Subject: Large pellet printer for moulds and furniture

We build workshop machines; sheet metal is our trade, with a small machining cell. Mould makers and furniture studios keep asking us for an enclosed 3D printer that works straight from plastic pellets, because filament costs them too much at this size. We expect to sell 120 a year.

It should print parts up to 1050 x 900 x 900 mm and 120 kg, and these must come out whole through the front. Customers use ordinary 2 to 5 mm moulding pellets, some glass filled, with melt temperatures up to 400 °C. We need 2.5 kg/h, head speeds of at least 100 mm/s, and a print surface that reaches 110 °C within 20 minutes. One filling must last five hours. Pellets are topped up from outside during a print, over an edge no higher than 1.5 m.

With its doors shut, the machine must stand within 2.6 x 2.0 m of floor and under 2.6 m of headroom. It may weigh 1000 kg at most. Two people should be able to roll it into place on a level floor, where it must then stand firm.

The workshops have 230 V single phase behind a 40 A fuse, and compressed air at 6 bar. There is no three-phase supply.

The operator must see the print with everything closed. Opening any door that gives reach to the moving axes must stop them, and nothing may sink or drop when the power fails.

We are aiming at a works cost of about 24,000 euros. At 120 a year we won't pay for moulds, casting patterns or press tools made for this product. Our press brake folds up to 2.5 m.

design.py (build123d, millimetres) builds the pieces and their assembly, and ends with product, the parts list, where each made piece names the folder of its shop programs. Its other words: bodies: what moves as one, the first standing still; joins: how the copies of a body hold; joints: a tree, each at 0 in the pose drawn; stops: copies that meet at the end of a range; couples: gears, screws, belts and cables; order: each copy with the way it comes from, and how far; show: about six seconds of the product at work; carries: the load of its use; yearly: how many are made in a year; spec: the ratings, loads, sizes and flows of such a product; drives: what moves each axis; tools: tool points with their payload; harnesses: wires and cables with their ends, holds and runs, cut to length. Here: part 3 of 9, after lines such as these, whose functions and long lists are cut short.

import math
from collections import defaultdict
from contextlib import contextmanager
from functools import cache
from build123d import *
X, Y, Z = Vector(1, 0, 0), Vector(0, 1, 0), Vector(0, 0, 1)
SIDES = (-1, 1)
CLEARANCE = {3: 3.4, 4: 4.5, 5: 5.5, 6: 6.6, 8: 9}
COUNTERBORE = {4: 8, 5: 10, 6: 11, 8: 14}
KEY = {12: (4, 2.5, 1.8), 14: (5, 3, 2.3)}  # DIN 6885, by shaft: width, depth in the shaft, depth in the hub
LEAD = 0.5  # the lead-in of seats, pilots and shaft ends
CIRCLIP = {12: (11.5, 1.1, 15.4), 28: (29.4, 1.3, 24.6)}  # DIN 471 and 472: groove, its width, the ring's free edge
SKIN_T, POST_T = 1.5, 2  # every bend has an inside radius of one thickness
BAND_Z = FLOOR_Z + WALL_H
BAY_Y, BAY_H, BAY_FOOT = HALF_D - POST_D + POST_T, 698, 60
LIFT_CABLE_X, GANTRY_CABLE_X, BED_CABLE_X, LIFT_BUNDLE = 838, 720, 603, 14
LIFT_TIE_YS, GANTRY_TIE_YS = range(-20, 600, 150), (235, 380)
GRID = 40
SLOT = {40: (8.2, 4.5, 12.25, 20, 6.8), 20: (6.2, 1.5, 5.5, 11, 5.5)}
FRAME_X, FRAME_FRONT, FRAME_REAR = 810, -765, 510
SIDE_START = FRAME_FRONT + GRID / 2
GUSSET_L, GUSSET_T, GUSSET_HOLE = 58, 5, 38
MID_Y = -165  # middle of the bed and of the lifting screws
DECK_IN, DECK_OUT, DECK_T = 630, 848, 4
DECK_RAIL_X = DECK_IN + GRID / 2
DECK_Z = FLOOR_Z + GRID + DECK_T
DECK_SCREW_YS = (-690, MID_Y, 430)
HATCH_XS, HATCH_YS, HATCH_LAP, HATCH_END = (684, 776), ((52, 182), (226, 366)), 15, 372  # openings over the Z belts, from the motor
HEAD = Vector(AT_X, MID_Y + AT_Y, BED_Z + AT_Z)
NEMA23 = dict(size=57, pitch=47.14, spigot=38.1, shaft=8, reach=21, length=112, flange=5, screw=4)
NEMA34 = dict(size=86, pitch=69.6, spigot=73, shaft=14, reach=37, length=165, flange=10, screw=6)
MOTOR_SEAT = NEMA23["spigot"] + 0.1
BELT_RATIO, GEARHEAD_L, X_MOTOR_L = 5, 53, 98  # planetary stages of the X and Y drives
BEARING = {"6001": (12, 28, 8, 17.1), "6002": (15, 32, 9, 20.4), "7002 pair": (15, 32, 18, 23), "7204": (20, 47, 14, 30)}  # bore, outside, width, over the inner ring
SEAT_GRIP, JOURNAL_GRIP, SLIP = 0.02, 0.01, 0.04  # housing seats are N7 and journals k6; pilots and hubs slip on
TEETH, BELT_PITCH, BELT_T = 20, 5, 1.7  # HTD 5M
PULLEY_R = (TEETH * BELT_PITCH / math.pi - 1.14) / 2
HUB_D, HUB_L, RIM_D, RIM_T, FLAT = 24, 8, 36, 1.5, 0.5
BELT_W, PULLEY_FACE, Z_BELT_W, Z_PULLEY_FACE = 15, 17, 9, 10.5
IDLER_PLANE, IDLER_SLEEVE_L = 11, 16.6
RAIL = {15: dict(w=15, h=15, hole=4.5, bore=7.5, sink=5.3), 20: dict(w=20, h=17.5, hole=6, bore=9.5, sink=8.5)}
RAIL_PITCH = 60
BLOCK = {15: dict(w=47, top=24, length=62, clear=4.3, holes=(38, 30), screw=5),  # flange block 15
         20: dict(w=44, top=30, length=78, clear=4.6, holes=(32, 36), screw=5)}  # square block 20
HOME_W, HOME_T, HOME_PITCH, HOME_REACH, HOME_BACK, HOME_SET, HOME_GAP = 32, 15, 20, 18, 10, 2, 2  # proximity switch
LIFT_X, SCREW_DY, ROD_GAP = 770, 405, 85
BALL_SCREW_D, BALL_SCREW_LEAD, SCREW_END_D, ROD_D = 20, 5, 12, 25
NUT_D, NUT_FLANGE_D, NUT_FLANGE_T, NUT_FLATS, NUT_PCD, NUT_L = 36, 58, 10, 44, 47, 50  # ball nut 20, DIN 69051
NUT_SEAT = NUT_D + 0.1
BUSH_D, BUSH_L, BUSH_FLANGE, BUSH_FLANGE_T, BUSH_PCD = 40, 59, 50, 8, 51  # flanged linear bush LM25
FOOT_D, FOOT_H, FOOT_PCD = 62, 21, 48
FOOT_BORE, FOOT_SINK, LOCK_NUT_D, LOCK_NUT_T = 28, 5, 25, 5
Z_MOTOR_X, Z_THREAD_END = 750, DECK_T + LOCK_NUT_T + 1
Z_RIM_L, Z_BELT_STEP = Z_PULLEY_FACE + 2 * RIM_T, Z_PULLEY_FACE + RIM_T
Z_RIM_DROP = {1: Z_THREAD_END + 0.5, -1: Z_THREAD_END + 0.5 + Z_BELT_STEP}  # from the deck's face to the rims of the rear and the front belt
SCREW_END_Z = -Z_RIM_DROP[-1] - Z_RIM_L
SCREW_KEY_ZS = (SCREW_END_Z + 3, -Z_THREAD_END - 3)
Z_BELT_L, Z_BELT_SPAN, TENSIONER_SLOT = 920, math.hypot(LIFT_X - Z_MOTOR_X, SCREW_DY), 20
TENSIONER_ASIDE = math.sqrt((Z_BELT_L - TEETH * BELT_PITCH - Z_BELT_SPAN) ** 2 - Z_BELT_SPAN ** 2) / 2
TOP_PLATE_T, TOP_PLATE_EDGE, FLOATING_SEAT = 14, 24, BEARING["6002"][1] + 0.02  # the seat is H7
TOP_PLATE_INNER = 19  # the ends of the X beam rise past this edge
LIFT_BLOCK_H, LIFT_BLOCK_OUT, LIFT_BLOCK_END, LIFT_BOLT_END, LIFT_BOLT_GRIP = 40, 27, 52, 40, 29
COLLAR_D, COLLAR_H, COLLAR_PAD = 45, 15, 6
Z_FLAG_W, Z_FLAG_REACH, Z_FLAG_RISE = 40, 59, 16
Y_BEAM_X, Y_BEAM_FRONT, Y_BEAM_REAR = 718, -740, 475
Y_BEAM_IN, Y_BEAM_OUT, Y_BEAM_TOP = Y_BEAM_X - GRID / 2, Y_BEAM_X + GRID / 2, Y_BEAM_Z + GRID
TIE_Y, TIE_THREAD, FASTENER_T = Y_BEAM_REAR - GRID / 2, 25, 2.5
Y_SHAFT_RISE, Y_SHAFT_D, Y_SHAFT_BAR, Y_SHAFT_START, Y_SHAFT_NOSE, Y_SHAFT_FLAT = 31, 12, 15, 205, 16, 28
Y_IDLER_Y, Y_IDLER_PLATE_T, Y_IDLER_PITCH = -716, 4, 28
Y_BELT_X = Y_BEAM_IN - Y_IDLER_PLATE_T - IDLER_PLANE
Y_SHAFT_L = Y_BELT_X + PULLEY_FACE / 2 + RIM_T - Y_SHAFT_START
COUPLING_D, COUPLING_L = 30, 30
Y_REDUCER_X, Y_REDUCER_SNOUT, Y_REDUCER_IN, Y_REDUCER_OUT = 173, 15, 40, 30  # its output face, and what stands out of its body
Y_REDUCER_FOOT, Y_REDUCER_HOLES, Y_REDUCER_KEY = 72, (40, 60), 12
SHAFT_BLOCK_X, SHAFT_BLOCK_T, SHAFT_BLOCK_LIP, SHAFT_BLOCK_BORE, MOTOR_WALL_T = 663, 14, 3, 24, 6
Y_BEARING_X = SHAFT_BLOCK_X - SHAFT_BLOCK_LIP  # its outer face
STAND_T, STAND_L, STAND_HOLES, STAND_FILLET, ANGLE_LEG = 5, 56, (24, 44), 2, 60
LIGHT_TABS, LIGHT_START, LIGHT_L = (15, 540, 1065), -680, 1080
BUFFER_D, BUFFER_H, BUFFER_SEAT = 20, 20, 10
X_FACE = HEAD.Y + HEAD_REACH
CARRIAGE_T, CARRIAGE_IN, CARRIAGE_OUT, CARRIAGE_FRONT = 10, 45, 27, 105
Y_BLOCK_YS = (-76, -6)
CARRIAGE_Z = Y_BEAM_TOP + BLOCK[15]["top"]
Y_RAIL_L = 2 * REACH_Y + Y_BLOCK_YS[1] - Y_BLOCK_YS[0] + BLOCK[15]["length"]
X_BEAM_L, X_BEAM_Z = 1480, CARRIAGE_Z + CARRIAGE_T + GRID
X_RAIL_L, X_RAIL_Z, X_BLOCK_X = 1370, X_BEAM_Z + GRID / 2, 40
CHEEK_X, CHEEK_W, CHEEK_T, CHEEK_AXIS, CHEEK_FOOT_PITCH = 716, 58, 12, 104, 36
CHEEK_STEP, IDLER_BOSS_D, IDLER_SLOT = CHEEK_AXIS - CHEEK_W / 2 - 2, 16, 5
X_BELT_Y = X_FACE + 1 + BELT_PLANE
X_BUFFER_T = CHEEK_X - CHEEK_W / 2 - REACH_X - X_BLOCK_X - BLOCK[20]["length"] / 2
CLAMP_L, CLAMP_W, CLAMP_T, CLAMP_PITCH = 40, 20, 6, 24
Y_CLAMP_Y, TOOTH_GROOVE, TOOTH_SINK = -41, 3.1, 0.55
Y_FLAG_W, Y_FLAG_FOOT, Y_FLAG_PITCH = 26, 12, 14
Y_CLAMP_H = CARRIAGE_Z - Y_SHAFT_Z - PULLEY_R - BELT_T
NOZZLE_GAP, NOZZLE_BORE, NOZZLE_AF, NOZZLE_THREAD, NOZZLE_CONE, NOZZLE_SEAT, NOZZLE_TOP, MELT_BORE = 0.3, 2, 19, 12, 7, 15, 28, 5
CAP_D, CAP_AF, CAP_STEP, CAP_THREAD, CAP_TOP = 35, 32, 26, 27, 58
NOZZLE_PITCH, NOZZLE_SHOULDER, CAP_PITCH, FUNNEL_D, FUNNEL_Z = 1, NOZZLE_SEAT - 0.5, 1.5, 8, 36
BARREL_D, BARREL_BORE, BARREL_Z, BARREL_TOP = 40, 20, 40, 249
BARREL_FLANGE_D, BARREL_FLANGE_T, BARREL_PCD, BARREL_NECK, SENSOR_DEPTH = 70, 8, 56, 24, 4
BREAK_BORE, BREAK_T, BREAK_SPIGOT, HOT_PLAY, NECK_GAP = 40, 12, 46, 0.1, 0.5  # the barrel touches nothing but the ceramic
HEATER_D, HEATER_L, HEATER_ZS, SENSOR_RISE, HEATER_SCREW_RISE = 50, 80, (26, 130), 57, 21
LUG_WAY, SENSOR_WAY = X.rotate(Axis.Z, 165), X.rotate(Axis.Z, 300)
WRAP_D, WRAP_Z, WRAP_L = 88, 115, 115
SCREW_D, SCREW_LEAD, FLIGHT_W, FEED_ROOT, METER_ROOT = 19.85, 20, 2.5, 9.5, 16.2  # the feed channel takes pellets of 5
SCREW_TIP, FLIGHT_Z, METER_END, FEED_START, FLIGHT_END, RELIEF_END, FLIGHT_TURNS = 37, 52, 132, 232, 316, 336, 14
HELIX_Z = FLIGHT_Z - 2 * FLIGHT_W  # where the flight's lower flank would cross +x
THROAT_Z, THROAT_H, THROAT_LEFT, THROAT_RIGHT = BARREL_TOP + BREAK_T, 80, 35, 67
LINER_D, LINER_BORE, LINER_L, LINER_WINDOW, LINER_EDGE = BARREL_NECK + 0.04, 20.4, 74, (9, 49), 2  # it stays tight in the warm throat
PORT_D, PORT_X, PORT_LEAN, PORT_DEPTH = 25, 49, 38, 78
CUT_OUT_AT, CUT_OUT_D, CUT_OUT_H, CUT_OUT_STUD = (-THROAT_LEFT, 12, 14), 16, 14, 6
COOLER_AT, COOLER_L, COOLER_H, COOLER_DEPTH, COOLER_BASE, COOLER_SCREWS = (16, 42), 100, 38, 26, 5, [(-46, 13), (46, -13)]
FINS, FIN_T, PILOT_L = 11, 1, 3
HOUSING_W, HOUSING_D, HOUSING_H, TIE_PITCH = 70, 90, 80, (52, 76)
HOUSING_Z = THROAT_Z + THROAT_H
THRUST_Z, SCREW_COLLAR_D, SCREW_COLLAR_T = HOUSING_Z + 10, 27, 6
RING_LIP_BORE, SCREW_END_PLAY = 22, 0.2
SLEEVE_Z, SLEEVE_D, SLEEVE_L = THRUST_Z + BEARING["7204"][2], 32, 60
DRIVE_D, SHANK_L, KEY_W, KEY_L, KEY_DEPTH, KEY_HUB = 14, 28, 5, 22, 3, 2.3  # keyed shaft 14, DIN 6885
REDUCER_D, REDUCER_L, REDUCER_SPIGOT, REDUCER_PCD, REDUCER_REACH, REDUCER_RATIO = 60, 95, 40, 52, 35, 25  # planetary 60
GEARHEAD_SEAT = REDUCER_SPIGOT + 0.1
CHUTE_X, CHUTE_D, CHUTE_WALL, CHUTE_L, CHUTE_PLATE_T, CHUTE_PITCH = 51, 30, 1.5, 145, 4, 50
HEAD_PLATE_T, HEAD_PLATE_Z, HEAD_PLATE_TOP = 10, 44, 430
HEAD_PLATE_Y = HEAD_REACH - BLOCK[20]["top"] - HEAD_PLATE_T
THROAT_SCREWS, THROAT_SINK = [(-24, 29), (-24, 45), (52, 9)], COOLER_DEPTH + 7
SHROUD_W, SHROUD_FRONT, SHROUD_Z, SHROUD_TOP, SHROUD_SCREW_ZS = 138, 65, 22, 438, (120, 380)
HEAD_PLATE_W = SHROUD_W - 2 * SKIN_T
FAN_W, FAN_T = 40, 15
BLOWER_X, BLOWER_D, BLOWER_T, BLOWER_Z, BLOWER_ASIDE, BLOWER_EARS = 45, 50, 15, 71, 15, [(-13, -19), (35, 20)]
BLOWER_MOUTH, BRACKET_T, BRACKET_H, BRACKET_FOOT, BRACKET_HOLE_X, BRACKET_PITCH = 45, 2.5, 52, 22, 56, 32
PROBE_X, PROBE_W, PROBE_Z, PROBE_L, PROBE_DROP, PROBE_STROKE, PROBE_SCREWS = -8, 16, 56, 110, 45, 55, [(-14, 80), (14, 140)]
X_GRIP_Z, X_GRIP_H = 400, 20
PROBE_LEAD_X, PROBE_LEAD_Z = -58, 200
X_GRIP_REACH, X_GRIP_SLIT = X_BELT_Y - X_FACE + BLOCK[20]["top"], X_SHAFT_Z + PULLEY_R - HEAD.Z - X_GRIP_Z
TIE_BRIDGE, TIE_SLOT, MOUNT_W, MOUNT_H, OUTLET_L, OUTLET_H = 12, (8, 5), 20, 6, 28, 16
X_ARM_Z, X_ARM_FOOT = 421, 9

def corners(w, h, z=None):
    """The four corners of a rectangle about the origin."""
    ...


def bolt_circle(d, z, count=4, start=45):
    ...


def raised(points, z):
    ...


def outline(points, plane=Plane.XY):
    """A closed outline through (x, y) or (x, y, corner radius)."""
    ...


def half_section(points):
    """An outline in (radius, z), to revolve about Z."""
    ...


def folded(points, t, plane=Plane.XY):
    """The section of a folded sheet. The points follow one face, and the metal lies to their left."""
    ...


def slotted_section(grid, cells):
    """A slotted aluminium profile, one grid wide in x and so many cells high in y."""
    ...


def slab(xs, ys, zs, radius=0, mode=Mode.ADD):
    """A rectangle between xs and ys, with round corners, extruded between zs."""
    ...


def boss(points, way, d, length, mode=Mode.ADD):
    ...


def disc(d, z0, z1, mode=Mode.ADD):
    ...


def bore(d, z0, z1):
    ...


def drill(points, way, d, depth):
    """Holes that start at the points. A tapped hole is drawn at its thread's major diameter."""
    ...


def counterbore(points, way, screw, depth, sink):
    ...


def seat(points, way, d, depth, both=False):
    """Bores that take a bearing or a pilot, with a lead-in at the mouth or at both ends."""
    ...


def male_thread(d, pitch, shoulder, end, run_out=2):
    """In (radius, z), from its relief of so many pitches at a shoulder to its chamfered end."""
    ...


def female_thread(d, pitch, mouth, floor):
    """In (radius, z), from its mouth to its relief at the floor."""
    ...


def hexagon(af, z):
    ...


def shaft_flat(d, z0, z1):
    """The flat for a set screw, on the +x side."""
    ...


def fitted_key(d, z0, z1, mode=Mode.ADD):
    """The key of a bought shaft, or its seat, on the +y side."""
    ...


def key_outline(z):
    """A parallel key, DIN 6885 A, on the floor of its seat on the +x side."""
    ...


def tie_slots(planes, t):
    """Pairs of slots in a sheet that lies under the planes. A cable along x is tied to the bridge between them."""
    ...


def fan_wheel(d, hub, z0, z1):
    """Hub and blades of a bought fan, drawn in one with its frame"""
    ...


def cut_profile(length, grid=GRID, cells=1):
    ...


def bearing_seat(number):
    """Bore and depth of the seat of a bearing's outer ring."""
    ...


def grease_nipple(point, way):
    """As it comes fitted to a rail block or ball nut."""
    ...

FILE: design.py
def toothed_rim(z, face):
    """HTD 5M teeth between two flanges, from z."""
    with BuildSketch(Plane.XY.offset(z + RIM_T), mode=Mode.PRIVATE) as s:
        Circle(PULLEY_R)
        with PolarLocations(PULLEY_R - TOOTH_SINK, TEETH, 180 / TEETH):
            Circle(TOOTH_GROOVE / 2, mode=Mode.SUBTRACT)
    disc(RIM_D, z, z + RIM_T)
    extrude(s.sketch, face, Z)
    disc(RIM_D, z + RIM_T + face, z + 2 * RIM_T + face)


def pulley(shaft, face, belts=1, keyed=True):
    """Each belt runs between flanges, and two belts share the one between them. Beside a key the set screw only holds the pulley along the shaft."""
    (w, _, deep), length = KEY[shaft], HUB_L + RIM_T + belts * (RIM_T + face)
    with BuildPart() as p:
        disc(HUB_D, 0, HUB_L)
        for k in range(belts):
            toothed_rim(HUB_L + k * (RIM_T + face), face)
        bore(shaft, 0, length)
        drill([(0, 0, HUB_L / 2)], X, 4, HUB_D)
        if keyed:
            slab((-w / 2, w / 2), (0, shaft / 2 + deep), (0, length), mode=Mode.SUBTRACT)
    return p.part


def make_x_pulley():
    return pulley(DRIVE_D, PULLEY_FACE)


def make_y_pulley():
    return pulley(Y_SHAFT_D, PULLEY_FACE, keyed=False)


def make_z_motor_pulley():
    return pulley(NEMA34["shaft"], Z_PULLEY_FACE, 2)


def make_z_screw_pulley():
    return pulley(SCREW_END_D, Z_PULLEY_FACE)


def make_idler_wheel():
    with BuildPart() as p:
        toothed_rim(IDLER_PLANE - PULLEY_FACE / 2 - RIM_T, PULLEY_FACE)
        bore(12.1, 0, 2 * IDLER_PLANE)
        bore(16.1, 3.95, 14.05)
    return p.part


def make_idler_sleeve():
    with BuildPart() as p:
        disc(12, 0, IDLER_SLEEVE_L)
        disc(16, 4, 14)
        bore(6.2, 0, IDLER_SLEEVE_L)
    return p.part


def timing_belt(span, width):
    """Round two like pulleys, the first at the origin; its teeth are left off"""
    with BuildPart() as p:
        with BuildSketch():
            with Locations((span / 2, 0)):
                SlotCenterToCenter(span, 2 * (PULLEY_R + BELT_T))
                SlotCenterToCenter(span, 2 * PULLEY_R, mode=Mode.SUBTRACT)
        extrude(amount=width / 2, both=True)
    return p.part


def make_x_belt():
    return timing_belt(2 * CHEEK_X, BELT_W)


def make_y_belt():
    return timing_belt(TIE_Y - Y_IDLER_Y, BELT_W)


def make_z_belt():
    """Round the motor's pulley at the origin, the screw's on +x and the tensioner toward +y; its teeth are left off"""
    wheels = outline([(0, 0), (Z_BELT_SPAN, 0), (Z_BELT_SPAN / 2, TENSIONER_ASIDE)])
    with BuildPart() as p:
        with BuildSketch():
            offset(wheels, PULLEY_R + BELT_T, mode=Mode.ADD)
            offset(wheels, PULLEY_R, mode=Mode.SUBTRACT)
        extrude(amount=Z_BELT_W / 2, both=True)
    return p.part


def make_tensioner_wheel():
    with BuildPart() as p:
        toothed_rim(0, Z_PULLEY_FACE)
        bore(12.1, 0, Z_RIM_L)
        bore(16.1, 1.95, Z_RIM_L - 1.95)
    return p.part


def make_tensioner_spindle(end):
    stem = Z_RIM_DROP[end] - DECK_T
    with BuildPart() as p:
        extrude(hexagon(19, 0), stem - 1)
        disc(12, 0, stem + Z_RIM_L)
        disc(16, stem + 2, stem + Z_RIM_L - 2)
        bore(8, 0, 14)
    return p.part


def rail_section(size, play=0):
    """A profile rail on z = 0, across x, with its waist between the ball tracks."""
    w, h = RAIL[size]["w"] / 2 + play, RAIL[size]["h"]
    half = [(w, 0), (w, 0.3 * h), (0.65 * w + play, 0.45 * h), (0.65 * w + play, 0.6 * h), (w, 0.75 * h), (w, 0.88 * h), (w - 0.12 * h, h + play)]
    return outline(half + [(-u, v) for u, v in half[::-1]], Plane.YZ)


def rail_holes(length):
    count = int((length - 30) // RAIL_PITCH) + 1
    return [length / 2 + RAIL_PITCH * (k - (count - 1) / 2) for k in range(count)]


def guide_rail(size, length):
    rail = RAIL[size]
    tops = [(x, 0, rail["h"]) for x in rail_holes(length)]
    with BuildPart() as p:
        extrude(rail_section(size), length, X)
        drill(tops, -Z, rail["hole"], rail["h"])
        drill(tops, -Z, rail["bore"], rail["sink"])
    return p.part


def block_holes(size):
    return corners(*BLOCK[size]["holes"][::-1], BLOCK[size]["top"])


def guide_block(size):
    block = BLOCK[size]
    half, seal = block["length"] / 2, min(block["w"], 2.2 * size) / 2 - 0.5
    with BuildPart() as p:
        slab((11 - half, half - 11), (-block["w"] / 2, block["w"] / 2), (block["clear"], block["top"]))
        slab((-half, half), (-seal, seal), (block["clear"], block["top"] - 1))
        extrude(rail_section(size, 0.05), half, both=True, mode=Mode.SUBTRACT)
        drill(block_holes(size), -Z, block["screw"], 8.5)
        grease_nipple((half - 5.5, seal, block["top"] - 6), Y)
    return p.part


def make_x_rail():
    return guide_rail(20, X_RAIL_L)


def make_x_block():
    return guide_block(20)


def make_y_rail():
    return guide_rail(15, Y_RAIL_L)


def make_y_block():
    return guide_block(15)


# ---------------------------------------------------------------- Z axis

ROD_L = BAND_Z - DECK_Z
DECK_SCREWS = [(DECK_RAIL_X, y) for y in DECK_SCREW_YS] + [(FRAME_X, MID_Y + s * 100) for s in SIDES]
LIFT_BOLTS = (-LIFT_BOLT_END, ROD_GAP + LIFT_BOLT_END)
TOP_PLATE_HOLES = [(FRAME_X - LIFT_X, 0), (FRAME_X - LIFT_X, ROD_GAP)]
DECK_FEET = {e: Vector(LIFT_X - Z_MOTOR_X, e * SCREW_DY) for e in SIDES}
TENSIONERS = {e: foot / 2 + Z.cross(foot).normalized() * e * TENSIONER_ASIDE for e, foot in DECK_FEET.items()}
HATCH_SCREWS = [(x + s * HATCH_LAP / 2 - Z_MOTOR_X, e * (HATCH_END - HATCH_LAP)) for s, x in zip(SIDES, HATCH_XS) for e in SIDES]


def make_deck():
    """Carries one side's motor, screws and rods. Belts, pulleys and lock nuts are reached through its four openings. Its origin is the motor's axis."""
    near, rear = FRAME_X - GRID / 2, FRAME_REAR - GRID / 2
    rim = [(DECK_IN, SIDE_START + 1, 3), (DECK_OUT, SIDE_START + 1, 3), (DECK_OUT, rear - 1, 3), (near - 1, rear - 1, 3), (near - 1, rear + GRID + 1, 3),
           (DECK_OUT, rear + GRID + 1, 3), (DECK_OUT, BAY_Y - 5, 3), (DECK_IN, BAY_Y - 5, 3)]
    shift = Vector(-Z_MOTOR_X, -MID_Y)
    feet = list(DECK_FEET.values())
    with BuildPart() as p:
        extrude(outline(rim, Plane(shift)), DECK_T, Z)
        bore(NEMA34["spigot"] + 0.2, 0, DECK_T)  # NEMA 34 mount
        drill(corners(NEMA34["pitch"], NEMA34["pitch"], 0), Z, 6, DECK_T)
        drill(feet, Z, FOOT_BORE, DECK_T)
        for ys in [(e * near, e * far) for near, far in HATCH_YS for e in SIDES]:
            slab([x - Z_MOTOR_X for x in HATCH_XS], ys, (0, DECK_T), 10, Mode.SUBTRACT)
        drill(HATCH_SCREWS, Z, 4, DECK_T)
        drill([foot + q for foot in feet for q in bolt_circle(FOOT_PCD, 0)], Z, 4, DECK_T)
        drill([foot + Y * s * ROD_GAP for s, foot in zip(SIDES, feet)], Z, CLEARANCE[8], DECK_T)
        drill([shift + q for q in DECK_SCREWS], Z, CLEARANCE[5], DECK_T)
        drill([shift + q for q in [(FRAME_X, SIDE_START + GUSSET_HOLE), (FRAME_X, rear - GUSSET_HOLE), (near - GUSSET_HOLE, FRAME_REAR)]], Z, CLEARANCE[8], DECK_T)
        with BuildSketch():
            with Locations((FRAME_X - Z_MOTOR_X, 0)):
                RectangleRounded(20.4, GRID + 0.4, 2)
            with Locations(*TENSIONERS.values()):
                SlotCenterToCenter(TENSIONER_SLOT, 8.5)
        extrude(amount=DECK_T, mode=Mode.SUBTRACT)
        tie_slots([Plane(shift + (GANTRY_CABLE_X, y, DECK_T), Y, Z) for y in GANTRY_TIE_YS], DECK_T)
        with BuildSketch(Plane(shift)):  # the motor's cables are tied to the edge
            with Locations([(DECK_OUT - TIE_BRIDGE - TIE_SLOT[1] / 2, y) for y in LIFT_TIE_YS]):
                Rectangle(*TIE_SLOT, rotation=90)
        extrude(amount=DECK_T, mode=Mode.SUBTRACT)
    return p.part


def make_deck_cover():
    """Shuts the deck's openings. It lifts over the tensioners' screws and slides off toward the bed"""
    inner, outer = (x + s * HATCH_LAP - Z_MOTOR_X for s, x in zip(SIDES, HATCH_XS))
    motor = NEMA34["size"] / 2 + 2
    half = [(inner, HATCH_END, 4), (outer, HATCH_END, 4), (outer, motor, 2), (-motor, motor, 4)]
    with BuildPart() as p:
        with BuildSketch():
            add(outline(half[::-1] + [(x, -y, r) for x, y, r in half]))
            with Locations(HATCH_SCREWS):
                Circle(CLEARANCE[4] / 2, mode=Mode.SUBTRACT)
            with Locations(*TENSIONERS.values()):
                SlotCenterToCenter(TENSIONER_SLOT, 16, mode=Mode.SUBTRACT)
        extrude(amount=SKIN_T)
    return p.part


def make_screw_foot():
    """The ball screw's fixed end: its lip clamps a pair of angular contact bearings down on the deck."""
    with BuildPart() as p:
        revolve(half_section([(FOOT_BORE / 2, 0), (FOOT_D / 2, 0), (FOOT_D / 2, FOOT_H - 1), (FOOT_D / 2 - 1, FOOT_H), (FOOT_BORE / 2, FOOT_H)]), Axis.Z)
        seat([(0, 0, 0)], Z, *bearing_seat("7002 pair"))  # housing seat 7002
        counterbore(bolt_circle(FOOT_PCD, FOOT_H), -Z, 4, FOOT_H, FOOT_SINK)
    return p.part


def make_screw_key():
    with BuildPart() as p:
        fitted_key(SCREW_END_D, *SCREW_KEY_ZS)
    return p.part


def make_lock_nut():
    """Its collar bears on the inner ring at z = 0, over the thread's undercut, and brings its slots out under the deck"""
    thread = BEARING["7002 pair"][0]
    with BuildPart() as p:
        disc(BALL_SCREW_D, -DECK_T, 0)
        disc(LOCK_NUT_D, -DECK_T - LOCK_NUT_T, -DECK_T)
        bore(thread, -DECK_T - LOCK_NUT_T, 0)
        with BuildSketch(Plane.XY.offset(-DECK_T)):
            with PolarLocations(LOCK_NUT_D / 2, 4):
                Rectangle(4, 4)
        extrude(amount=-LOCK_NUT_T, mode=Mode.SUBTRACT)
    return p.part


def make_ball_screw():
    journal, _, pair, _ = BEARING["7002 pair"]
    with BuildPart() as p:
        disc(SCREW_END_D, SCREW_END_Z, 0)
        revolve(half_section([(0, -1), *male_thread(journal, 1, -1, -Z_THREAD_END), (0, -Z_THREAD_END)]), Axis.Z)
        disc(journal, -1, pair)
        disc(journal + JOURNAL_GRIP, ROD_L, ROD_L + BEARING["6002"][2])
        disc(BALL_SCREW_D, pair, ROD_L)
        fitted_key(SCREW_END_D, *SCREW_KEY_ZS, Mode.SUBTRACT)
    return p.part


def make_ball_nut():
    port = X.rotate(Axis.Z, 67.5)
    with BuildPart() as p:
        with BuildSketch():
            Circle(NUT_FLANGE_D / 2)
            Rectangle(NUT_FLATS, NUT_FLANGE_D + 2, mode=Mode.INTERSECT)
        extrude(amount=-NUT_FLANGE_T)
        disc(NUT_D, 0, NUT_L - NUT_FLANGE_T)
        bore(BALL_SCREW_D + 0.1, -NUT_FLANGE_T, NUT_L)
        drill(bolt_circle(NUT_PCD, 0) + bolt_circle(NUT_PCD, 0, 2, 90), -Z, CLEARANCE[6], NUT_FLANGE_T)
        grease_nipple(port * (NUT_FLANGE_D / 2) - Z * (NUT_FLANGE_T / 2), port)
    return p.part


def make_guide_rod():
    with BuildPart() as p:
        disc(ROD_D, 0, ROD_L)
        chamfer(p.edges().filter_by(GeomType.CIRCLE), 1)
        bore(8, 0, 20)
        bore(8, ROD_L - 20, ROD_L)
    return p.part


def make_linear_bush():
    with BuildPart() as p:
        with BuildSketch():
            RectangleRounded(BUSH_FLANGE, BUSH_FLANGE, 8)
        extrude(amount=-BUSH_FLANGE_T)
        disc(BUSH_D, 0, BUSH_L - BUSH_FLANGE_T)
        bore(ROD_D + 0.06, -BUSH_FLANGE_T, BUSH_L)
        drill(bolt_circle(BUSH_PCD, 0), -Z, CLEARANCE[5], BUSH_FLANGE_T)
    return p.part


def make_lift_block():
    """Turned over, it serves the other corner: hence it is tapped from both faces"""
    inner = Y_BEAM_OUT - LIFT_X
    with BuildPart() as p:
        slab((inner, LIFT_BLOCK_OUT), (-LIFT_BLOCK_END, ROD_GAP + LIFT_BLOCK_END), (0, LIFT_BLOCK_H), 3)
        seat([(0, 0, 0)], Z, NUT_SEAT, LIFT_BLOCK_H, both=True)  # nut housing 20
        seat([(0, ROD_GAP, 0)], Z, BUSH_D, LIFT_BLOCK_H, both=True)  # bush seat LM25
        for z, way in ((0, Z), (LIFT_BLOCK_H, -Z)):
            drill(bolt_circle(NUT_PCD, z), way, 6, 13)
            drill([Y * ROD_GAP + q for q in bolt_circle(BUSH_PCD, z)], way, 5, 14)
        counterbore([(LIFT_BLOCK_OUT, y, LIFT_BLOCK_H / 2) for y in LIFT_BOLTS], -X, 8, LIFT_BLOCK_OUT - inner, LIFT_BLOCK_OUT - inner - LIFT_BOLT_GRIP)
    return p.part


def make_top_plate():
    """Steadies screw and rod. The screw is located at its foot, so this bearing floats in its seat as the screw warms"""
    with BuildPart() as p:
        slab((-TOP_PLATE_INNER, FRAME_X + GRID / 2 - LIFT_X), (-TOP_PLATE_EDGE, ROD_GAP + TOP_PLATE_EDGE), (0, TOP_PLATE_T), 6)
        seat([(0, 0, 0)], Z, FLOATING_SEAT, TOP_PLATE_T, both=True)  # housing seat 6002
        drill(raised([(0, ROD_GAP), *TOP_PLATE_HOLES], 0), Z, CLEARANCE[8], TOP_PLATE_T)
    return p.part

def make_z_flag():
    """Stands out from the Y beam's outer face, x = 0, and comes under the home sensor at the top of the travel"""
    with BuildPart() as p:
        extrude(folded([(Z_FLAG_REACH, Z_FLAG_RISE), (0, Z_FLAG_RISE), (0, -12)], POST_T, Plane.XZ), Z_FLAG_W / 2, both=True)
        drill([(0, s * HOME_PITCH / 2, 0) for s in SIDES], X, CLEARANCE[5], POST_T)
    return p.part


def clamp_screw(outside, inside, z, d):
    """The screw that a bought clamp hub comes with, sunk across its slit on the +x side."""
    at, (head, key) = Vector((outside + inside) / 4, d / 2, z), CAP_HEAD[d]
    drill([at], Y, head + 0.5, outside)
    boss([at], Y, head, d)
    boss([at], -Y, d, 1.5 * d)
    extrude(Plane(at + Y * d, X, Y) * hexagon(key, 0), d / 2, -Y, mode=Mode.SUBTRACT)


def make_stop_collar():
    """The face of its buffer ring is z = 0, and fits between the heads of the bush's screws"""
    back = COLLAR_PAD + COLLAR_H
    with BuildPart() as p:
        disc(BUSH_D, 0, COLLAR_PAD)
        disc(COLLAR_D, COLLAR_PAD, back)
        slab((0, COLLAR_D), (-0.8, 0.8), (0, back), mode=Mode.SUBTRACT)
        clamp_screw(COLLAR_D, ROD_D + 4, back - COLLAR_H / 2, 6)
        bore(ROD_D, 0, back)
    return p.part


# ---------------------------------------------------------------- Y axis

def make_y_beam():
    with BuildPart() as p:
        extrude(slotted_section(GRID, 2), Y_BEAM_REAR - Y_BEAM_FRONT, Z)
        drill([(-GRID / 2, -GRID / 2, TIE_Y - Y_BEAM_FRONT)], X, CLEARANCE[8], GRID)
    return p.part


def make_tie_beam():
    with BuildPart() as p:
        extrude(slotted_section(GRID, 1), 2 * Y_BEAM_IN, Z)
        bore(8, 0, TIE_THREAD)
        bore(8, 2 * Y_BEAM_IN - TIE_THREAD, 2 * Y_BEAM_IN)
    return p.part


def make_end_fastener():
    """Lies along x under the lips of the Y beam's slot, whose face is z = 0. Its tabs reach into the tie beam's slots, so that this can't turn"""
    mouth, lip, *_ = SLOT[GRID]
    with BuildPart() as p:
        slab((-14, 14), (-8, 8), (-lip - FASTENER_T, -lip), 2)
        extrude(folded([(-19.5, 6), (-19.5, -lip - FASTENER_T), (19.5, -lip - FASTENER_T), (19.5, 6)], FASTENER_T, Plane.XZ), mouth / 2 - SLIP, both=True)
        bore(8.4, -lip - FASTENER_T, 0)
    return p.part


def shaft_stand(section, width, thickness):
    """An angle that stands on the tie beam, with its upright's outer face on x = 0."""
    extrude(outline(section, Plane.XZ), width / 2, both=True)
    drill([(x, 0, 0) for x in STAND_HOLES], Z, CLEARANCE[8], thickness)


def make_y_motor_stand():
    """A length of stock angle"""
    t = MOTOR_WALL_T
    with BuildPart() as p:
        shaft_stand([(0, 0), (ANGLE_LEG, 0), (ANGLE_LEG, t), (t, t), (t, ANGLE_LEG), (0, ANGLE_LEG)], CHEEK_W, t)
        drill([(x, 0, t) for x in STAND_HOLES], -Z, COUNTERBORE[8], t - STAND_T)
        drill([(0, 0, Y_SHAFT_RISE)], X, MOTOR_SEAT, t)  # NEMA 23 mount
        drill([(0, u, Y_SHAFT_RISE + v) for u, v in corners(NEMA23["pitch"], NEMA23["pitch"])], X, 4, t + 2)
    return p.part


def make_y_bearing_stand():
    (outside, width), (groove, groove_w, _), top = bearing_seat("6001"), CIRCLIP[28], Y_SHAFT_RISE + GRID / 2
    with BuildPart() as p:
        shaft_stand([(0, 0), (STAND_L, 0), (STAND_L, STAND_T), (SHAFT_BLOCK_T, STAND_T, STAND_FILLET), (SHAFT_BLOCK_T, top), (0, top)], GRID, STAND_T)
        seat([(0, 0, Y_SHAFT_RISE)], X, outside, SHAFT_BLOCK_LIP + width)  # housing seat 6001
        drill([(SHAFT_BLOCK_LIP, 0, Y_SHAFT_RISE)], -X, groove, groove_w)
        drill([(0, 0, Y_SHAFT_RISE)], X, SHAFT_BLOCK_BORE, SHAFT_BLOCK_T)
    return p.part


def make_y_shaft():
    """From the coupling to the pulley. The bearing lies between a shoulder and a circlip."""
    groove, groove_w, _ = CIRCLIP[12]
    r, bar, journal, face = (Y_SHAFT_D - SEAT_GRIP) / 2, Y_SHAFT_BAR / 2, (Y_SHAFT_D + JOURNAL_GRIP) / 2, Y_BEARING_X - Y_SHAFT_START
    shoulder = face - BEARING["6001"][2]
    with BuildPart() as p:
        revolve(half_section([(0, 0), (r - LEAD, 0), (r, LEAD), (r, Y_SHAFT_NOSE), (bar, Y_SHAFT_NOSE), (bar, shoulder), (journal, shoulder), (journal, face),  # shaft seat 6001
                              (groove / 2, face), (groove / 2, face + groove_w), (r, face + groove_w), (r, Y_SHAFT_L - LEAD), (r - LEAD, Y_SHAFT_L), (0, Y_SHAFT_L)]), Axis.Z)
        shaft_flat(Y_SHAFT_D, Y_SHAFT_L - Y_SHAFT_FLAT, Y_SHAFT_L)
    return p.part


def make_coupling(first, keyed_end):
    """Each half is slit, and clamps its shaft. The reducer's half has a keyway too"""
    w, _, deep = KEY[Y_SHAFT_D]
    half = COUPLING_L / 2
    with BuildPart() as p:
        disc(COUPLING_D, 0, COUPLING_L)
        for z in (0, half + 1):
            slab((0, COUPLING_D), (-0.5, 0.5), (z, z + half - 1), mode=Mode.SUBTRACT)
            clamp_screw(COUPLING_D, Y_SHAFT_D + 1, z + (half - 1) / 2, 4)
        slab((0, COUPLING_D), (-COUPLING_D, COUPLING_D), (half - 1, half + 1), mode=Mode.SUBTRACT)
        bore(first, 0, half)
        bore(Y_SHAFT_D, half, COUPLING_L)
        slab((-w / 2, w / 2), (0, Y_SHAFT_D / 2 + deep), (half, keyed_end), mode=Mode.SUBTRACT)
    return p.part


def make_y_reducer_case():
    """Its output face is z = 0, and its foot stands on the tie beam toward -x"""
    half, back = REDUCER_D / 2, -GEARHEAD_L - Y_REDUCER_SNOUT
    with BuildPart() as p:
        disc(REDUCER_D - 2, -GEARHEAD_L, 0)
        disc(30, back, 0)
        slab((-Y_SHAFT_RISE, half), (-half, half), (-10, 0), 3)
        slab((-Y_SHAFT_RISE, STAND_T - Y_SHAFT_RISE), (-GRID / 2, GRID / 2), (0, Y_REDUCER_FOOT))
        drill([(-Y_SHAFT_RISE, 0, z) for z in Y_REDUCER_HOLES], X, CLEARANCE[8], STAND_T)
        bore(Y_SHAFT_D + 0.1, back, 0)
        bore(30.1, 5 - GEARHEAD_L, -5)
    return p.part


def make_y_reducer_input():
    tip = -GEARHEAD_L - Y_REDUCER_IN
    with BuildPart() as p:
        disc(Y_SHAFT_D, tip, 5 - GEARHEAD_L)
        fitted_key(Y_SHAFT_D, tip + 1, tip + 1 + Y_REDUCER_KEY)
        disc(30, 5 - GEARHEAD_L, -GEARHEAD_L / 2 - 0.1)
    return p.part


def make_y_reducer_output():
    with BuildPart() as p:
        disc(30, -GEARHEAD_L / 2, -5)
        disc(Y_SHAFT_D, -5, Y_REDUCER_OUT)
        fitted_key(Y_SHAFT_D, Y_REDUCER_OUT - 1 - Y_REDUCER_KEY, Y_REDUCER_OUT - 1)
    return p.part


def make_y_idler_plate():
    drop = Y_SHAFT_RISE + GRID / 2
    with BuildPart() as p:
        slab((-23, 23), (-drop - 12, 10), (0, Y_IDLER_PLATE_T), 4)
        bore(6, 0, Y_IDLER_PLATE_T)
        drill([(s * Y_IDLER_PITCH / 2, -drop, 0) for s in SIDES], Z, CLEARANCE[5], Y_IDLER_PLATE_T)
    return p.part


def make_y_buffer():
    with BuildPart() as p:
        disc(BUFFER_D, 0, BUFFER_H)
        counterbore([(0, 0, BUFFER_H)], -Z, 5, BUFFER_H, BUFFER_H - BUFFER_SEAT)
    return p.part


def make_light_bar():
    with BuildPart() as p:
        slab((-LIGHT_L / 2, LIGHT_L / 2), (-5, 5), (0, 6))
        for x in LIGHT_TABS:
            slab((x - LIGHT_L / 2 - 5, x - LIGHT_L / 2 + 5), (0, GRID / 2 + 6), (0, 1), 4)
        drill([(x - LIGHT_L / 2, GRID / 2, 0) for x in LIGHT_TABS], Z, CLEARANCE[5], 1)
    return p.part


def y_carriage(side):
    with BuildPart() as p:
        slab((-side * CARRIAGE_IN, side * CARRIAGE_OUT), (-CARRIAGE_FRONT, GRID), (0, CARRIAGE_T), 4)
        counterbore([(u, y + v, CARRIAGE_T) for y in Y_BLOCK_YS for u, v in corners(*BLOCK[15]["holes"])], -Z, 5, CARRIAGE_T, 5.5)
        counterbore([(side * (CHEEK_X - Y_BEAM_X) + s * CHEEK_FOOT_PITCH / 2, -CHEEK_T / 2, 0) for s in SIDES], Z, 6, CARRIAGE_T, 6.5)
        drill([(side * (Y_BELT_X - Y_BEAM_X), Y_CLAMP_Y + s * CLAMP_PITCH / 2, 0) for s in SIDES], Z, CLEARANCE[4], CARRIAGE_T)
        if side > 0:
            drill([(CARRIAGE_OUT, Y_CLAMP_Y + s * Y_FLAG_PITCH / 2, CARRIAGE_T / 2) for s in SIDES], -X, 4, 8)
    return p.part


def make_left_y_carriage():
    return y_carriage(-1)


def make_right_y_carriage():
    return y_carriage(1)


def make_y_flag():
    """Hangs from the right carriage's edge, x = 0, and passes over the home sensor at the rear end of the travel"""
    foot = Y_BEAM_TOP + HOME_GAP - CARRIAGE_Z - CARRIAGE_T / 2
    with BuildPart() as p:
        extrude(folded([(SKIN_T - Y_FLAG_FOOT, foot), (SKIN_T, foot), (SKIN_T, CARRIAGE_T / 2 + 1)], SKIN_T, Plane.XZ), Y_FLAG_W / 2, both=True)
        drill([(0, s * Y_FLAG_PITCH / 2, 0) for s in SIDES], X, CLEARANCE[4], SKIN_T)
    return p.part


TOOTH_PLACES = [BELT_PITCH * (k + 0.5) - CLAMP_L / 2 for k in range(CLAMP_L // BELT_PITCH)]


def make_y_belt_grip():
    """Hangs under the carriage. Both ends of the belt are pushed into its slit from +x, with four teeth each in its grooves."""
    with BuildPart() as p:
        slab((-CLAMP_W / 2, CLAMP_W / 2), (-CLAMP_L / 2, CLAMP_L / 2), (-Y_CLAMP_H - BELT_T - CLAMP_T, 0))
        slab((-BELT_W / 2, CLAMP_W), (-CLAMP_L, CLAMP_L), (-Y_CLAMP_H - BELT_T, -Y_CLAMP_H), mode=Mode.SUBTRACT)
        drill([(-BELT_W / 2, y, -Y_CLAMP_H - BELT_T - TOOTH_SINK) for y in TOOTH_PLACES], X, TOOTH_GROOVE, CLAMP_W)
        drill([(0, s * CLAMP_PITCH / 2, 0) for s in SIDES], -Z, 4, 12)
    return p.part


# ---------------------------------------------------------------- X axis

def make_x_beam():
    return cut_profile(X_BEAM_L, GRID, 2)


def make_cheek():
    """Stands on a Y carriage against the X beam's face, which is y = 0. It takes the X motor, or the idler's plate."""
    step, top = CHEEK_STEP, CHEEK_AXIS + CHEEK_W / 2
    with BuildPart() as p:
        extrude(outline([(0, 0), (0, top), (-MOTOR_WALL_T, top), (-MOTOR_WALL_T, step), (-CHEEK_T, step), (-CHEEK_T, 0)], Plane.YZ), CHEEK_W / 2, both=True)
        drill([(0, 0, CHEEK_AXIS)], -Y, GEARHEAD_SEAT, MOTOR_WALL_T)  # planetary 60 mount
        drill([(u, 0, CHEEK_AXIS + v) for u, v, _ in bolt_circle(REDUCER_PCD, 0)], -Y, CLEARANCE[5], MOTOR_WALL_T)
        drill([(u, 0, CHEEK_AXIS + v) for u, v in corners(NEMA23["pitch"], NEMA23["pitch"])], -Y, 4, MOTOR_WALL_T)
        counterbore([(0, -CHEEK_T, z) for z in (GRID / 2, 1.5 * GRID)], Y, 8, CHEEK_T, 3)
        drill([(s * CHEEK_FOOT_PITCH / 2, -CHEEK_T / 2, 0) for s in SIDES], Z, 6, 15)
    return p.part


X_IDLER_BOSS = X_BELT_Y - IDLER_PLANE - X_FACE + MOTOR_WALL_T


def make_x_idler_plate():
    """Its slots take up the belt."""
    with BuildPart() as p:
        with BuildSketch():
            RectangleRounded(CHEEK_W + 4, NEMA23["size"], 4)
            with Locations(corners(NEMA23["pitch"], NEMA23["pitch"])):
                SlotCenterToCenter(IDLER_SLOT, CLEARANCE[4], mode=Mode.SUBTRACT)
        extrude(amount=-NEMA23["flange"])
        disc(IDLER_BOSS_D, 0, X_IDLER_BOSS)
        bore(6, X_IDLER_BOSS - 12, X_IDLER_BOSS)
    return p.part


def make_x_buffer():
    with BuildPart() as p:
        slab((-5, 5), (-5, 5), (0, X_BUFFER_T), 1)
    return p.part


def make_head_plate():
    """Its front face is z = 0, and y is the height above the nozzle's tip"""
    rail = X_RAIL_Z - HEAD.Z
    with BuildPart() as p:
        slab((-HEAD_PLATE_W / 2, HEAD_PLATE_W / 2), (HEAD_PLATE_Z, HEAD_PLATE_TOP), (-HEAD_PLATE_T, 0), 4)
        counterbore([(s * X_BLOCK_X + u, rail + v, 0) for s in SIDES for u, v, _ in block_holes(20)], -Z, 5, HEAD_PLATE_T, 5.5)
        counterbore([(s * CLAMP_PITCH / 2, X_GRIP_Z, 0) for s in SIDES], -Z, 5, HEAD_PLATE_T, 5.5)
        drill([(x, THROAT_Z + z, 0) for x, z in THROAT_SCREWS], -Z, 6, HEAD_PLATE_T)
        drill([(x, BLOWER_Z + z, 0) for x, z in corners(2 * BRACKET_HOLE_X, BRACKET_PITCH)] + [(PROBE_X + x, z, 0) for x, z in PROBE_SCREWS], -Z, 4, HEAD_PLATE_T)
        drill([(s * CLAMP_PITCH / 2, X_ARM_Z, 0) for s in SIDES], -Z, 4, HEAD_PLATE_T)
        drill([(PROBE_LEAD_X, PROBE_LEAD_Z, 0)], -Z, CLEARANCE[8], HEAD_PLATE_T)
        for s in SIDES:
            drill([(s * HEAD_PLATE_W / 2, z, -HEAD_PLATE_T / 2) for z in SHROUD_SCREW_ZS], X * -s, 4, 10)
    return p.part


def make_x_belt_grip():
    """Reaches back from the head plate over the beam, and holds both ends of the belt by their teeth."""
    reach, slit = X_GRIP_REACH, X_GRIP_SLIT
    with BuildPart() as p:
        slab((-CLAMP_L / 2, CLAMP_L / 2), (0, reach + CLAMP_W / 2), (-X_GRIP_H / 2, X_GRIP_H / 2))
        slab((-CLAMP_L, CLAMP_L), (reach - BELT_W / 2, reach + CLAMP_W), (slit, slit + BELT_T), mode=Mode.SUBTRACT)
        drill([(x, reach - BELT_W / 2, slit - TOOTH_SINK) for x in TOOTH_PLACES], Y, TOOTH_GROOVE, CLAMP_W)
        drill([(s * CLAMP_PITCH / 2, 0, 0) for s in SIDES], Y, 5, 14)
    return p.part


# ---------------------------------------------------------------- extruder: on the screw's axis, z from the nozzle's tip

def make_nozzle():
    """It seals on its upper end, not on the hexagon."""
    shoulder = NOZZLE_SHOULDER
    with BuildPart() as p:
        revolve(half_section([(0, NOZZLE_GAP), (2, NOZZLE_GAP), (6.5, NOZZLE_CONE - 1.5), (6.5, shoulder), *male_thread(NOZZLE_THREAD, NOZZLE_PITCH, shoulder, NOZZLE_TOP), (0, NOZZLE_TOP)]), Axis.Z)
        extrude(hexagon(NOZZLE_AF, NOZZLE_CONE), shoulder - NOZZLE_CONE)
        revolve(half_section([(0, 0), (NOZZLE_BORE / 2, 0), (NOZZLE_BORE / 2, 4.1), (MELT_BORE / 2, 5), (MELT_BORE / 2, NOZZLE_TOP), (0, NOZZLE_TOP)]), Axis.Z, mode=Mode.SUBTRACT)
    return p.part


def make_barrel_cap():
    """Funnels the melt from the screw's tip to the nozzle. It seals on its upper end."""
    shoulder = BARREL_Z - 0.5
    with BuildPart() as p:
        revolve(half_section([(12, NOZZLE_SEAT), (CAP_D / 2, NOZZLE_SEAT + 4), (CAP_D / 2, CAP_STEP), (BARREL_D / 2, CAP_STEP), (BARREL_D / 2, shoulder),
                              *male_thread(CAP_THREAD, CAP_PITCH, shoulder, CAP_TOP), (BARREL_BORE / 2, CAP_TOP), (BARREL_BORE / 2, FLIGHT_Z - 2), (FUNNEL_D / 2, FUNNEL_Z),
                              (FUNNEL_D / 2, FUNNEL_Z - 1.5), (MELT_BORE / 2, FUNNEL_Z - 2.4), (MELT_BORE / 2, NOZZLE_TOP),
                              *female_thread(NOZZLE_THREAD, NOZZLE_PITCH, NOZZLE_SEAT, NOZZLE_TOP)[::-1]]), Axis.Z)
        for s in SIDES:  # flats for a spanner
            slab((-CAP_D, CAP_D), (s * CAP_AF / 2, s * CAP_D), (NOZZLE_SEAT, CAP_STEP), mode=Mode.SUBTRACT)
    return p.part


def make_barrel():
    """Its pilot centres it in the heat break. Its thin neck carries the bore on, and ends short of the throat."""
    under, pilot, neck, top = BARREL_TOP - BARREL_FLANGE_T, (BREAK_BORE - HOT_PLAY) / 2, BARREL_NECK / 2, THROAT_Z + PILOT_L - NECK_GAP
    with BuildPart() as p:
        revolve(half_section([(BARREL_D / 2 - LEAD, BARREL_Z), (BARREL_D / 2, BARREL_Z + LEAD), (BARREL_D / 2, under, 2), (BARREL_FLANGE_D / 2, under), (BARREL_FLANGE_D / 2, BARREL_TOP),
                              (pilot, BARREL_TOP), (pilot, BARREL_TOP + PILOT_L - LEAD), (pilot - LEAD, BARREL_TOP + PILOT_L), (neck, BARREL_TOP + PILOT_L),
                              (neck, top - LEAD), (neck - LEAD, top), (BARREL_BORE / 2 + LEAD, top), (BARREL_BORE / 2, top - LEAD), (BARREL_BORE / 2, CAP_TOP),
                              *female_thread(CAP_THREAD, CAP_PITCH, BARREL_Z, CAP_TOP)[::-1]]), Axis.Z)
        drill(bolt_circle(BARREL_PCD, under), Z, CLEARANCE[6], BARREL_FLANGE_T)
        drill([SENSOR_WAY * (BARREL_D / 2) + Z * (z + SENSOR_RISE) for z in HEATER_ZS], -SENSOR_WAY, 6, SENSOR_DEPTH + 1)
    return p.part


SCREW_NOSE = [(1, SCREW_TIP), (METER_ROOT / 2, FLIGHT_Z - 2)]


def extruder_screw_blank(body):
    """Relief, thrust collar, journal and shank on a body, which is given in (radius, z) from the tip upward."""
    collar, neck, top = THRUST_Z - SCREW_COLLAR_T, SLEEVE_Z - 0.5, SLEEVE_Z + SHANK_L
    journal, shank = (BEARING["7204"][0] + JOURNAL_GRIP) / 2, (DRIVE_D - SEAT_GRIP) / 2  # shaft seat 7204, keyed shaft 14
    with BuildPart() as p:
        revolve(half_section([(0, SCREW_TIP), *body, (FEED_ROOT / 2, RELIEF_END), (SCREW_D / 2, RELIEF_END), (SCREW_D / 2, collar), (SCREW_COLLAR_D / 2, collar),
                              (SCREW_COLLAR_D / 2, THRUST_Z), (journal, THRUST_Z), (journal, neck - LEAD), (journal - LEAD, neck), (shank, neck), (shank, top - LEAD),
                              (shank - LEAD, top), (0, top)]).rotate(Axis.Z, 90), Axis.Z)
    return p.part


def make_extruder_screw():
    """Feed, compression and metering zones under one right-hand flight"""
    core = extruder_screw_blank([*SCREW_NOSE, (METER_ROOT / 2, METER_END), (FEED_ROOT / 2, FEED_START)])
    with BuildPart() as turn:
        with BuildLine():
            Helix(SCREW_LEAD, SCREW_LEAD, SCREW_D / 2)
        sweep(half_section([(FEED_ROOT / 2 - 1, 0), (SCREW_D / 2, 0), (SCREW_D / 2, FLIGHT_W), (FEED_ROOT / 2 - 1, FLIGHT_W)]), is_frenet=True)
    with BuildPart() as flighted:
        disc(SCREW_COLLAR_D, FLIGHT_Z, FLIGHT_END)
    with BuildPart() as p:
        add(core)
        for k in range(FLIGHT_TURNS):
            add((Pos(0, 0, HELIX_Z + k * SCREW_LEAD) * turn.part) & flighted.part, clean=False)
        extrude(key_outline(SLEEVE_Z + SHANK_L / 2), KEY_W, X, clean=False, mode=Mode.SUBTRACT)
    return p.part


def make_heat_break():
    with BuildPart() as p:
        disc(BARREL_FLANGE_D, 0, BREAK_T)
        disc(BREAK_SPIGOT - SLIP, BREAK_T, BREAK_T + PILOT_L - NECK_GAP)
        bore(BREAK_BORE, 0, BREAK_T + PILOT_L)
        drill(bolt_circle(BARREL_PCD, 0), Z, CLEARANCE[6], BREAK_T)
    return p.part


def make_band_heater():
    lug = Plane((0, 0, 0), LUG_WAY, Z)
    with BuildPart() as p:
        disc(HEATER_D, 0, HEATER_L)
        extrude(outline([(0, -7), (33, -7, 3), (33, 7, 3), (0, 7)], lug.offset(2)), HEATER_L - 4, Z)
        screw = [lug.from_local_coords((28.5, -12, z)) for z in (HEATER_SCREW_RISE, HEATER_L - 8)]
        boss(screw, lug.y_dir, 6, 36)
        boss(screw, lug.y_dir, 8.5, 5)
        bore(BARREL_D, 0, HEATER_L)
        drill([(0, 0, SENSOR_RISE)], SENSOR_WAY, 12, HEATER_D)
    return p.part


def make_thermocouple():
    """Screws into the barrel's wall along -z; its lead bends away toward +x."""
    with BuildPart() as p:
        with BuildLine(Plane.XZ):
            FilletPolyline((0, 0), (0, 22), (24, 22), radius=9)
        with BuildSketch():
            Circle(2.5)
        sweep()
        disc(6, -SENSOR_DEPTH, 6)
        extrude(hexagon(10, 6), 5)
    return p.part


def make_barrel_wrap():
    with BuildPart() as p:
        disc(WRAP_D, 0, WRAP_L)
        bore(HEATER_D, 0, WRAP_L)
        extrude(outline([(0, -13), (34, -13), (34, 7), (32.5, 25), (0, 25)], Plane((0, 0, 0), LUG_WAY, Z)), WRAP_L, Z, mode=Mode.SUBTRACT)
        extrude(outline([(0, -7), (WRAP_D, -7), (WRAP_D, 7), (0, 7)], Plane((0, 0, 0), SENSOR_WAY, Z)), WRAP_L, Z, mode=Mode.SUBTRACT)
    return p.part


def make_feed_throat():
    """The pellets slide down a slanted port from the chute to the screw"""
    front, down = -HOUSING_D / 2, -Z.rotate(Axis.Y, PORT_LEAN)
    with BuildPart() as p:
        slab((-THROAT_LEFT, THROAT_RIGHT), (front, HEAD_PLATE_Y), (0, THROAT_H), 3)
        drill([Vector(PORT_X, 0, THROAT_H) - down * PORT_D], down, PORT_D, PORT_D + PORT_DEPTH)
        drill([(0, 0, 0)], Z, BARREL_NECK, THROAT_H)  # for the liner
        seat([(0, 0, 0)], Z, BREAK_SPIGOT, PILOT_L)
        seat([(0, 0, THROAT_H)], -Z, BEARING["7204"][1], PILOT_L)
        slab((-THROAT_LEFT, THROAT_RIGHT), (front, front + COOLER_DEPTH), [COOLER_AT[1] + s * COOLER_H / 2 for s in SIDES], mode=Mode.SUBTRACT)  # the cooler lies close to the port
        counterbore([(x, front, z) for x, z in THROAT_SCREWS], Y, 6, HEAD_PLATE_Y - front, THROAT_SINK)
        drill(bolt_circle(BARREL_PCD, 0), Z, 6, 16)
        drill(corners(*TIE_PITCH, THROAT_H), -Z, 6, 12)
        drill([(CHUTE_X, s * CHUTE_PITCH / 2, THROAT_H) for s in SIDES], -Z, 4, 10)
        drill([(COOLER_AT[0] + u, front + COOLER_DEPTH, COOLER_AT[1] + v) for u, v in COOLER_SCREWS], Y, 4, 8)
        drill([CUT_OUT_AT], X, 4, CUT_OUT_STUD + 2)
    return p.part


def make_feed_liner():
    """Takes the wear of filled pellets in the throat. The flight shears them on the edge of its window"""
    with BuildPart() as p:
        disc(LINER_D, 0, LINER_L)
        chamfer(p.edges().filter_by(GeomType.CIRCLE), LEAD)
        bore(LINER_BORE, 0, LINER_L)
        slab((LINER_EDGE, LINER_D), (-LINER_D, LINER_D), LINER_WINDOW, mode=Mode.SUBTRACT)
    return p.part


def make_thermal_cut_out():
    """Screws into the throat, and parts both bands from the mains if its cooler stops"""
    with BuildPart() as p:
        extrude(hexagon(CUT_OUT_D + 1, 0), 3)
        disc(CUT_OUT_D, 0, CUT_OUT_H)
        disc(4, -CUT_OUT_STUD, CUT_OUT_H + 3)  # stud and reset button
    return p.part


def make_centring_ring():
    """Centres the thrust housing on the throat, and holds the bearing up against its shoulder. Its greased lip bears the screw's collar when the screw runs backward"""
    top = THRUST_Z - HOUSING_Z
    with BuildPart() as p:
        disc(bearing_seat("7204")[0] - SLIP, -PILOT_L, top)
        chamfer(p.edges().filter_by(GeomType.CIRCLE), LEAD)
        bore(RING_LIP_BORE, -PILOT_L, top)
        bore(REDUCER_SPIGOT, top - SCREW_COLLAR_T - SCREW_END_PLAY, top)
    return p.part


def make_throat_cooler():
    """A heat sink on z = 0 with two fans. Their air passes along the fins and leaves at both ends"""
    h = COOLER_H - 0.5
    with BuildPart() as p:
        slab((-COOLER_L / 2, COOLER_L / 2), (-h / 2, h / 2), (0, COOLER_BASE))
        with BuildSketch(Plane.XY.offset(COOLER_BASE)):
            with GridLocations(0, (h - FIN_T) / (FINS - 1), 1, FINS):
                Rectangle(COOLER_L, FIN_T)
            with Locations(COOLER_SCREWS):
                Rectangle(11, 14, mode=Mode.SUBTRACT)
        extrude(amount=COOLER_DEPTH - COOLER_BASE)
        drill(COOLER_SCREWS, Z, CLEARANCE[4], COOLER_BASE)
        with Locations([(s * FAN_W / 2, 0, COOLER_DEPTH) for s in SIDES]):
            add(cooler_fan())
    return p.part


def cooler_fan():
    with BuildPart() as p:
        slab((-FAN_W / 2, FAN_W / 2), (-FAN_W / 2, FAN_W / 2), (0, FAN_T), 3)
        bore(FAN_W - 3, 0, FAN_T)
        fan_wheel(FAN_W - 2, 18, 1, FAN_T - 1)
    return p.part
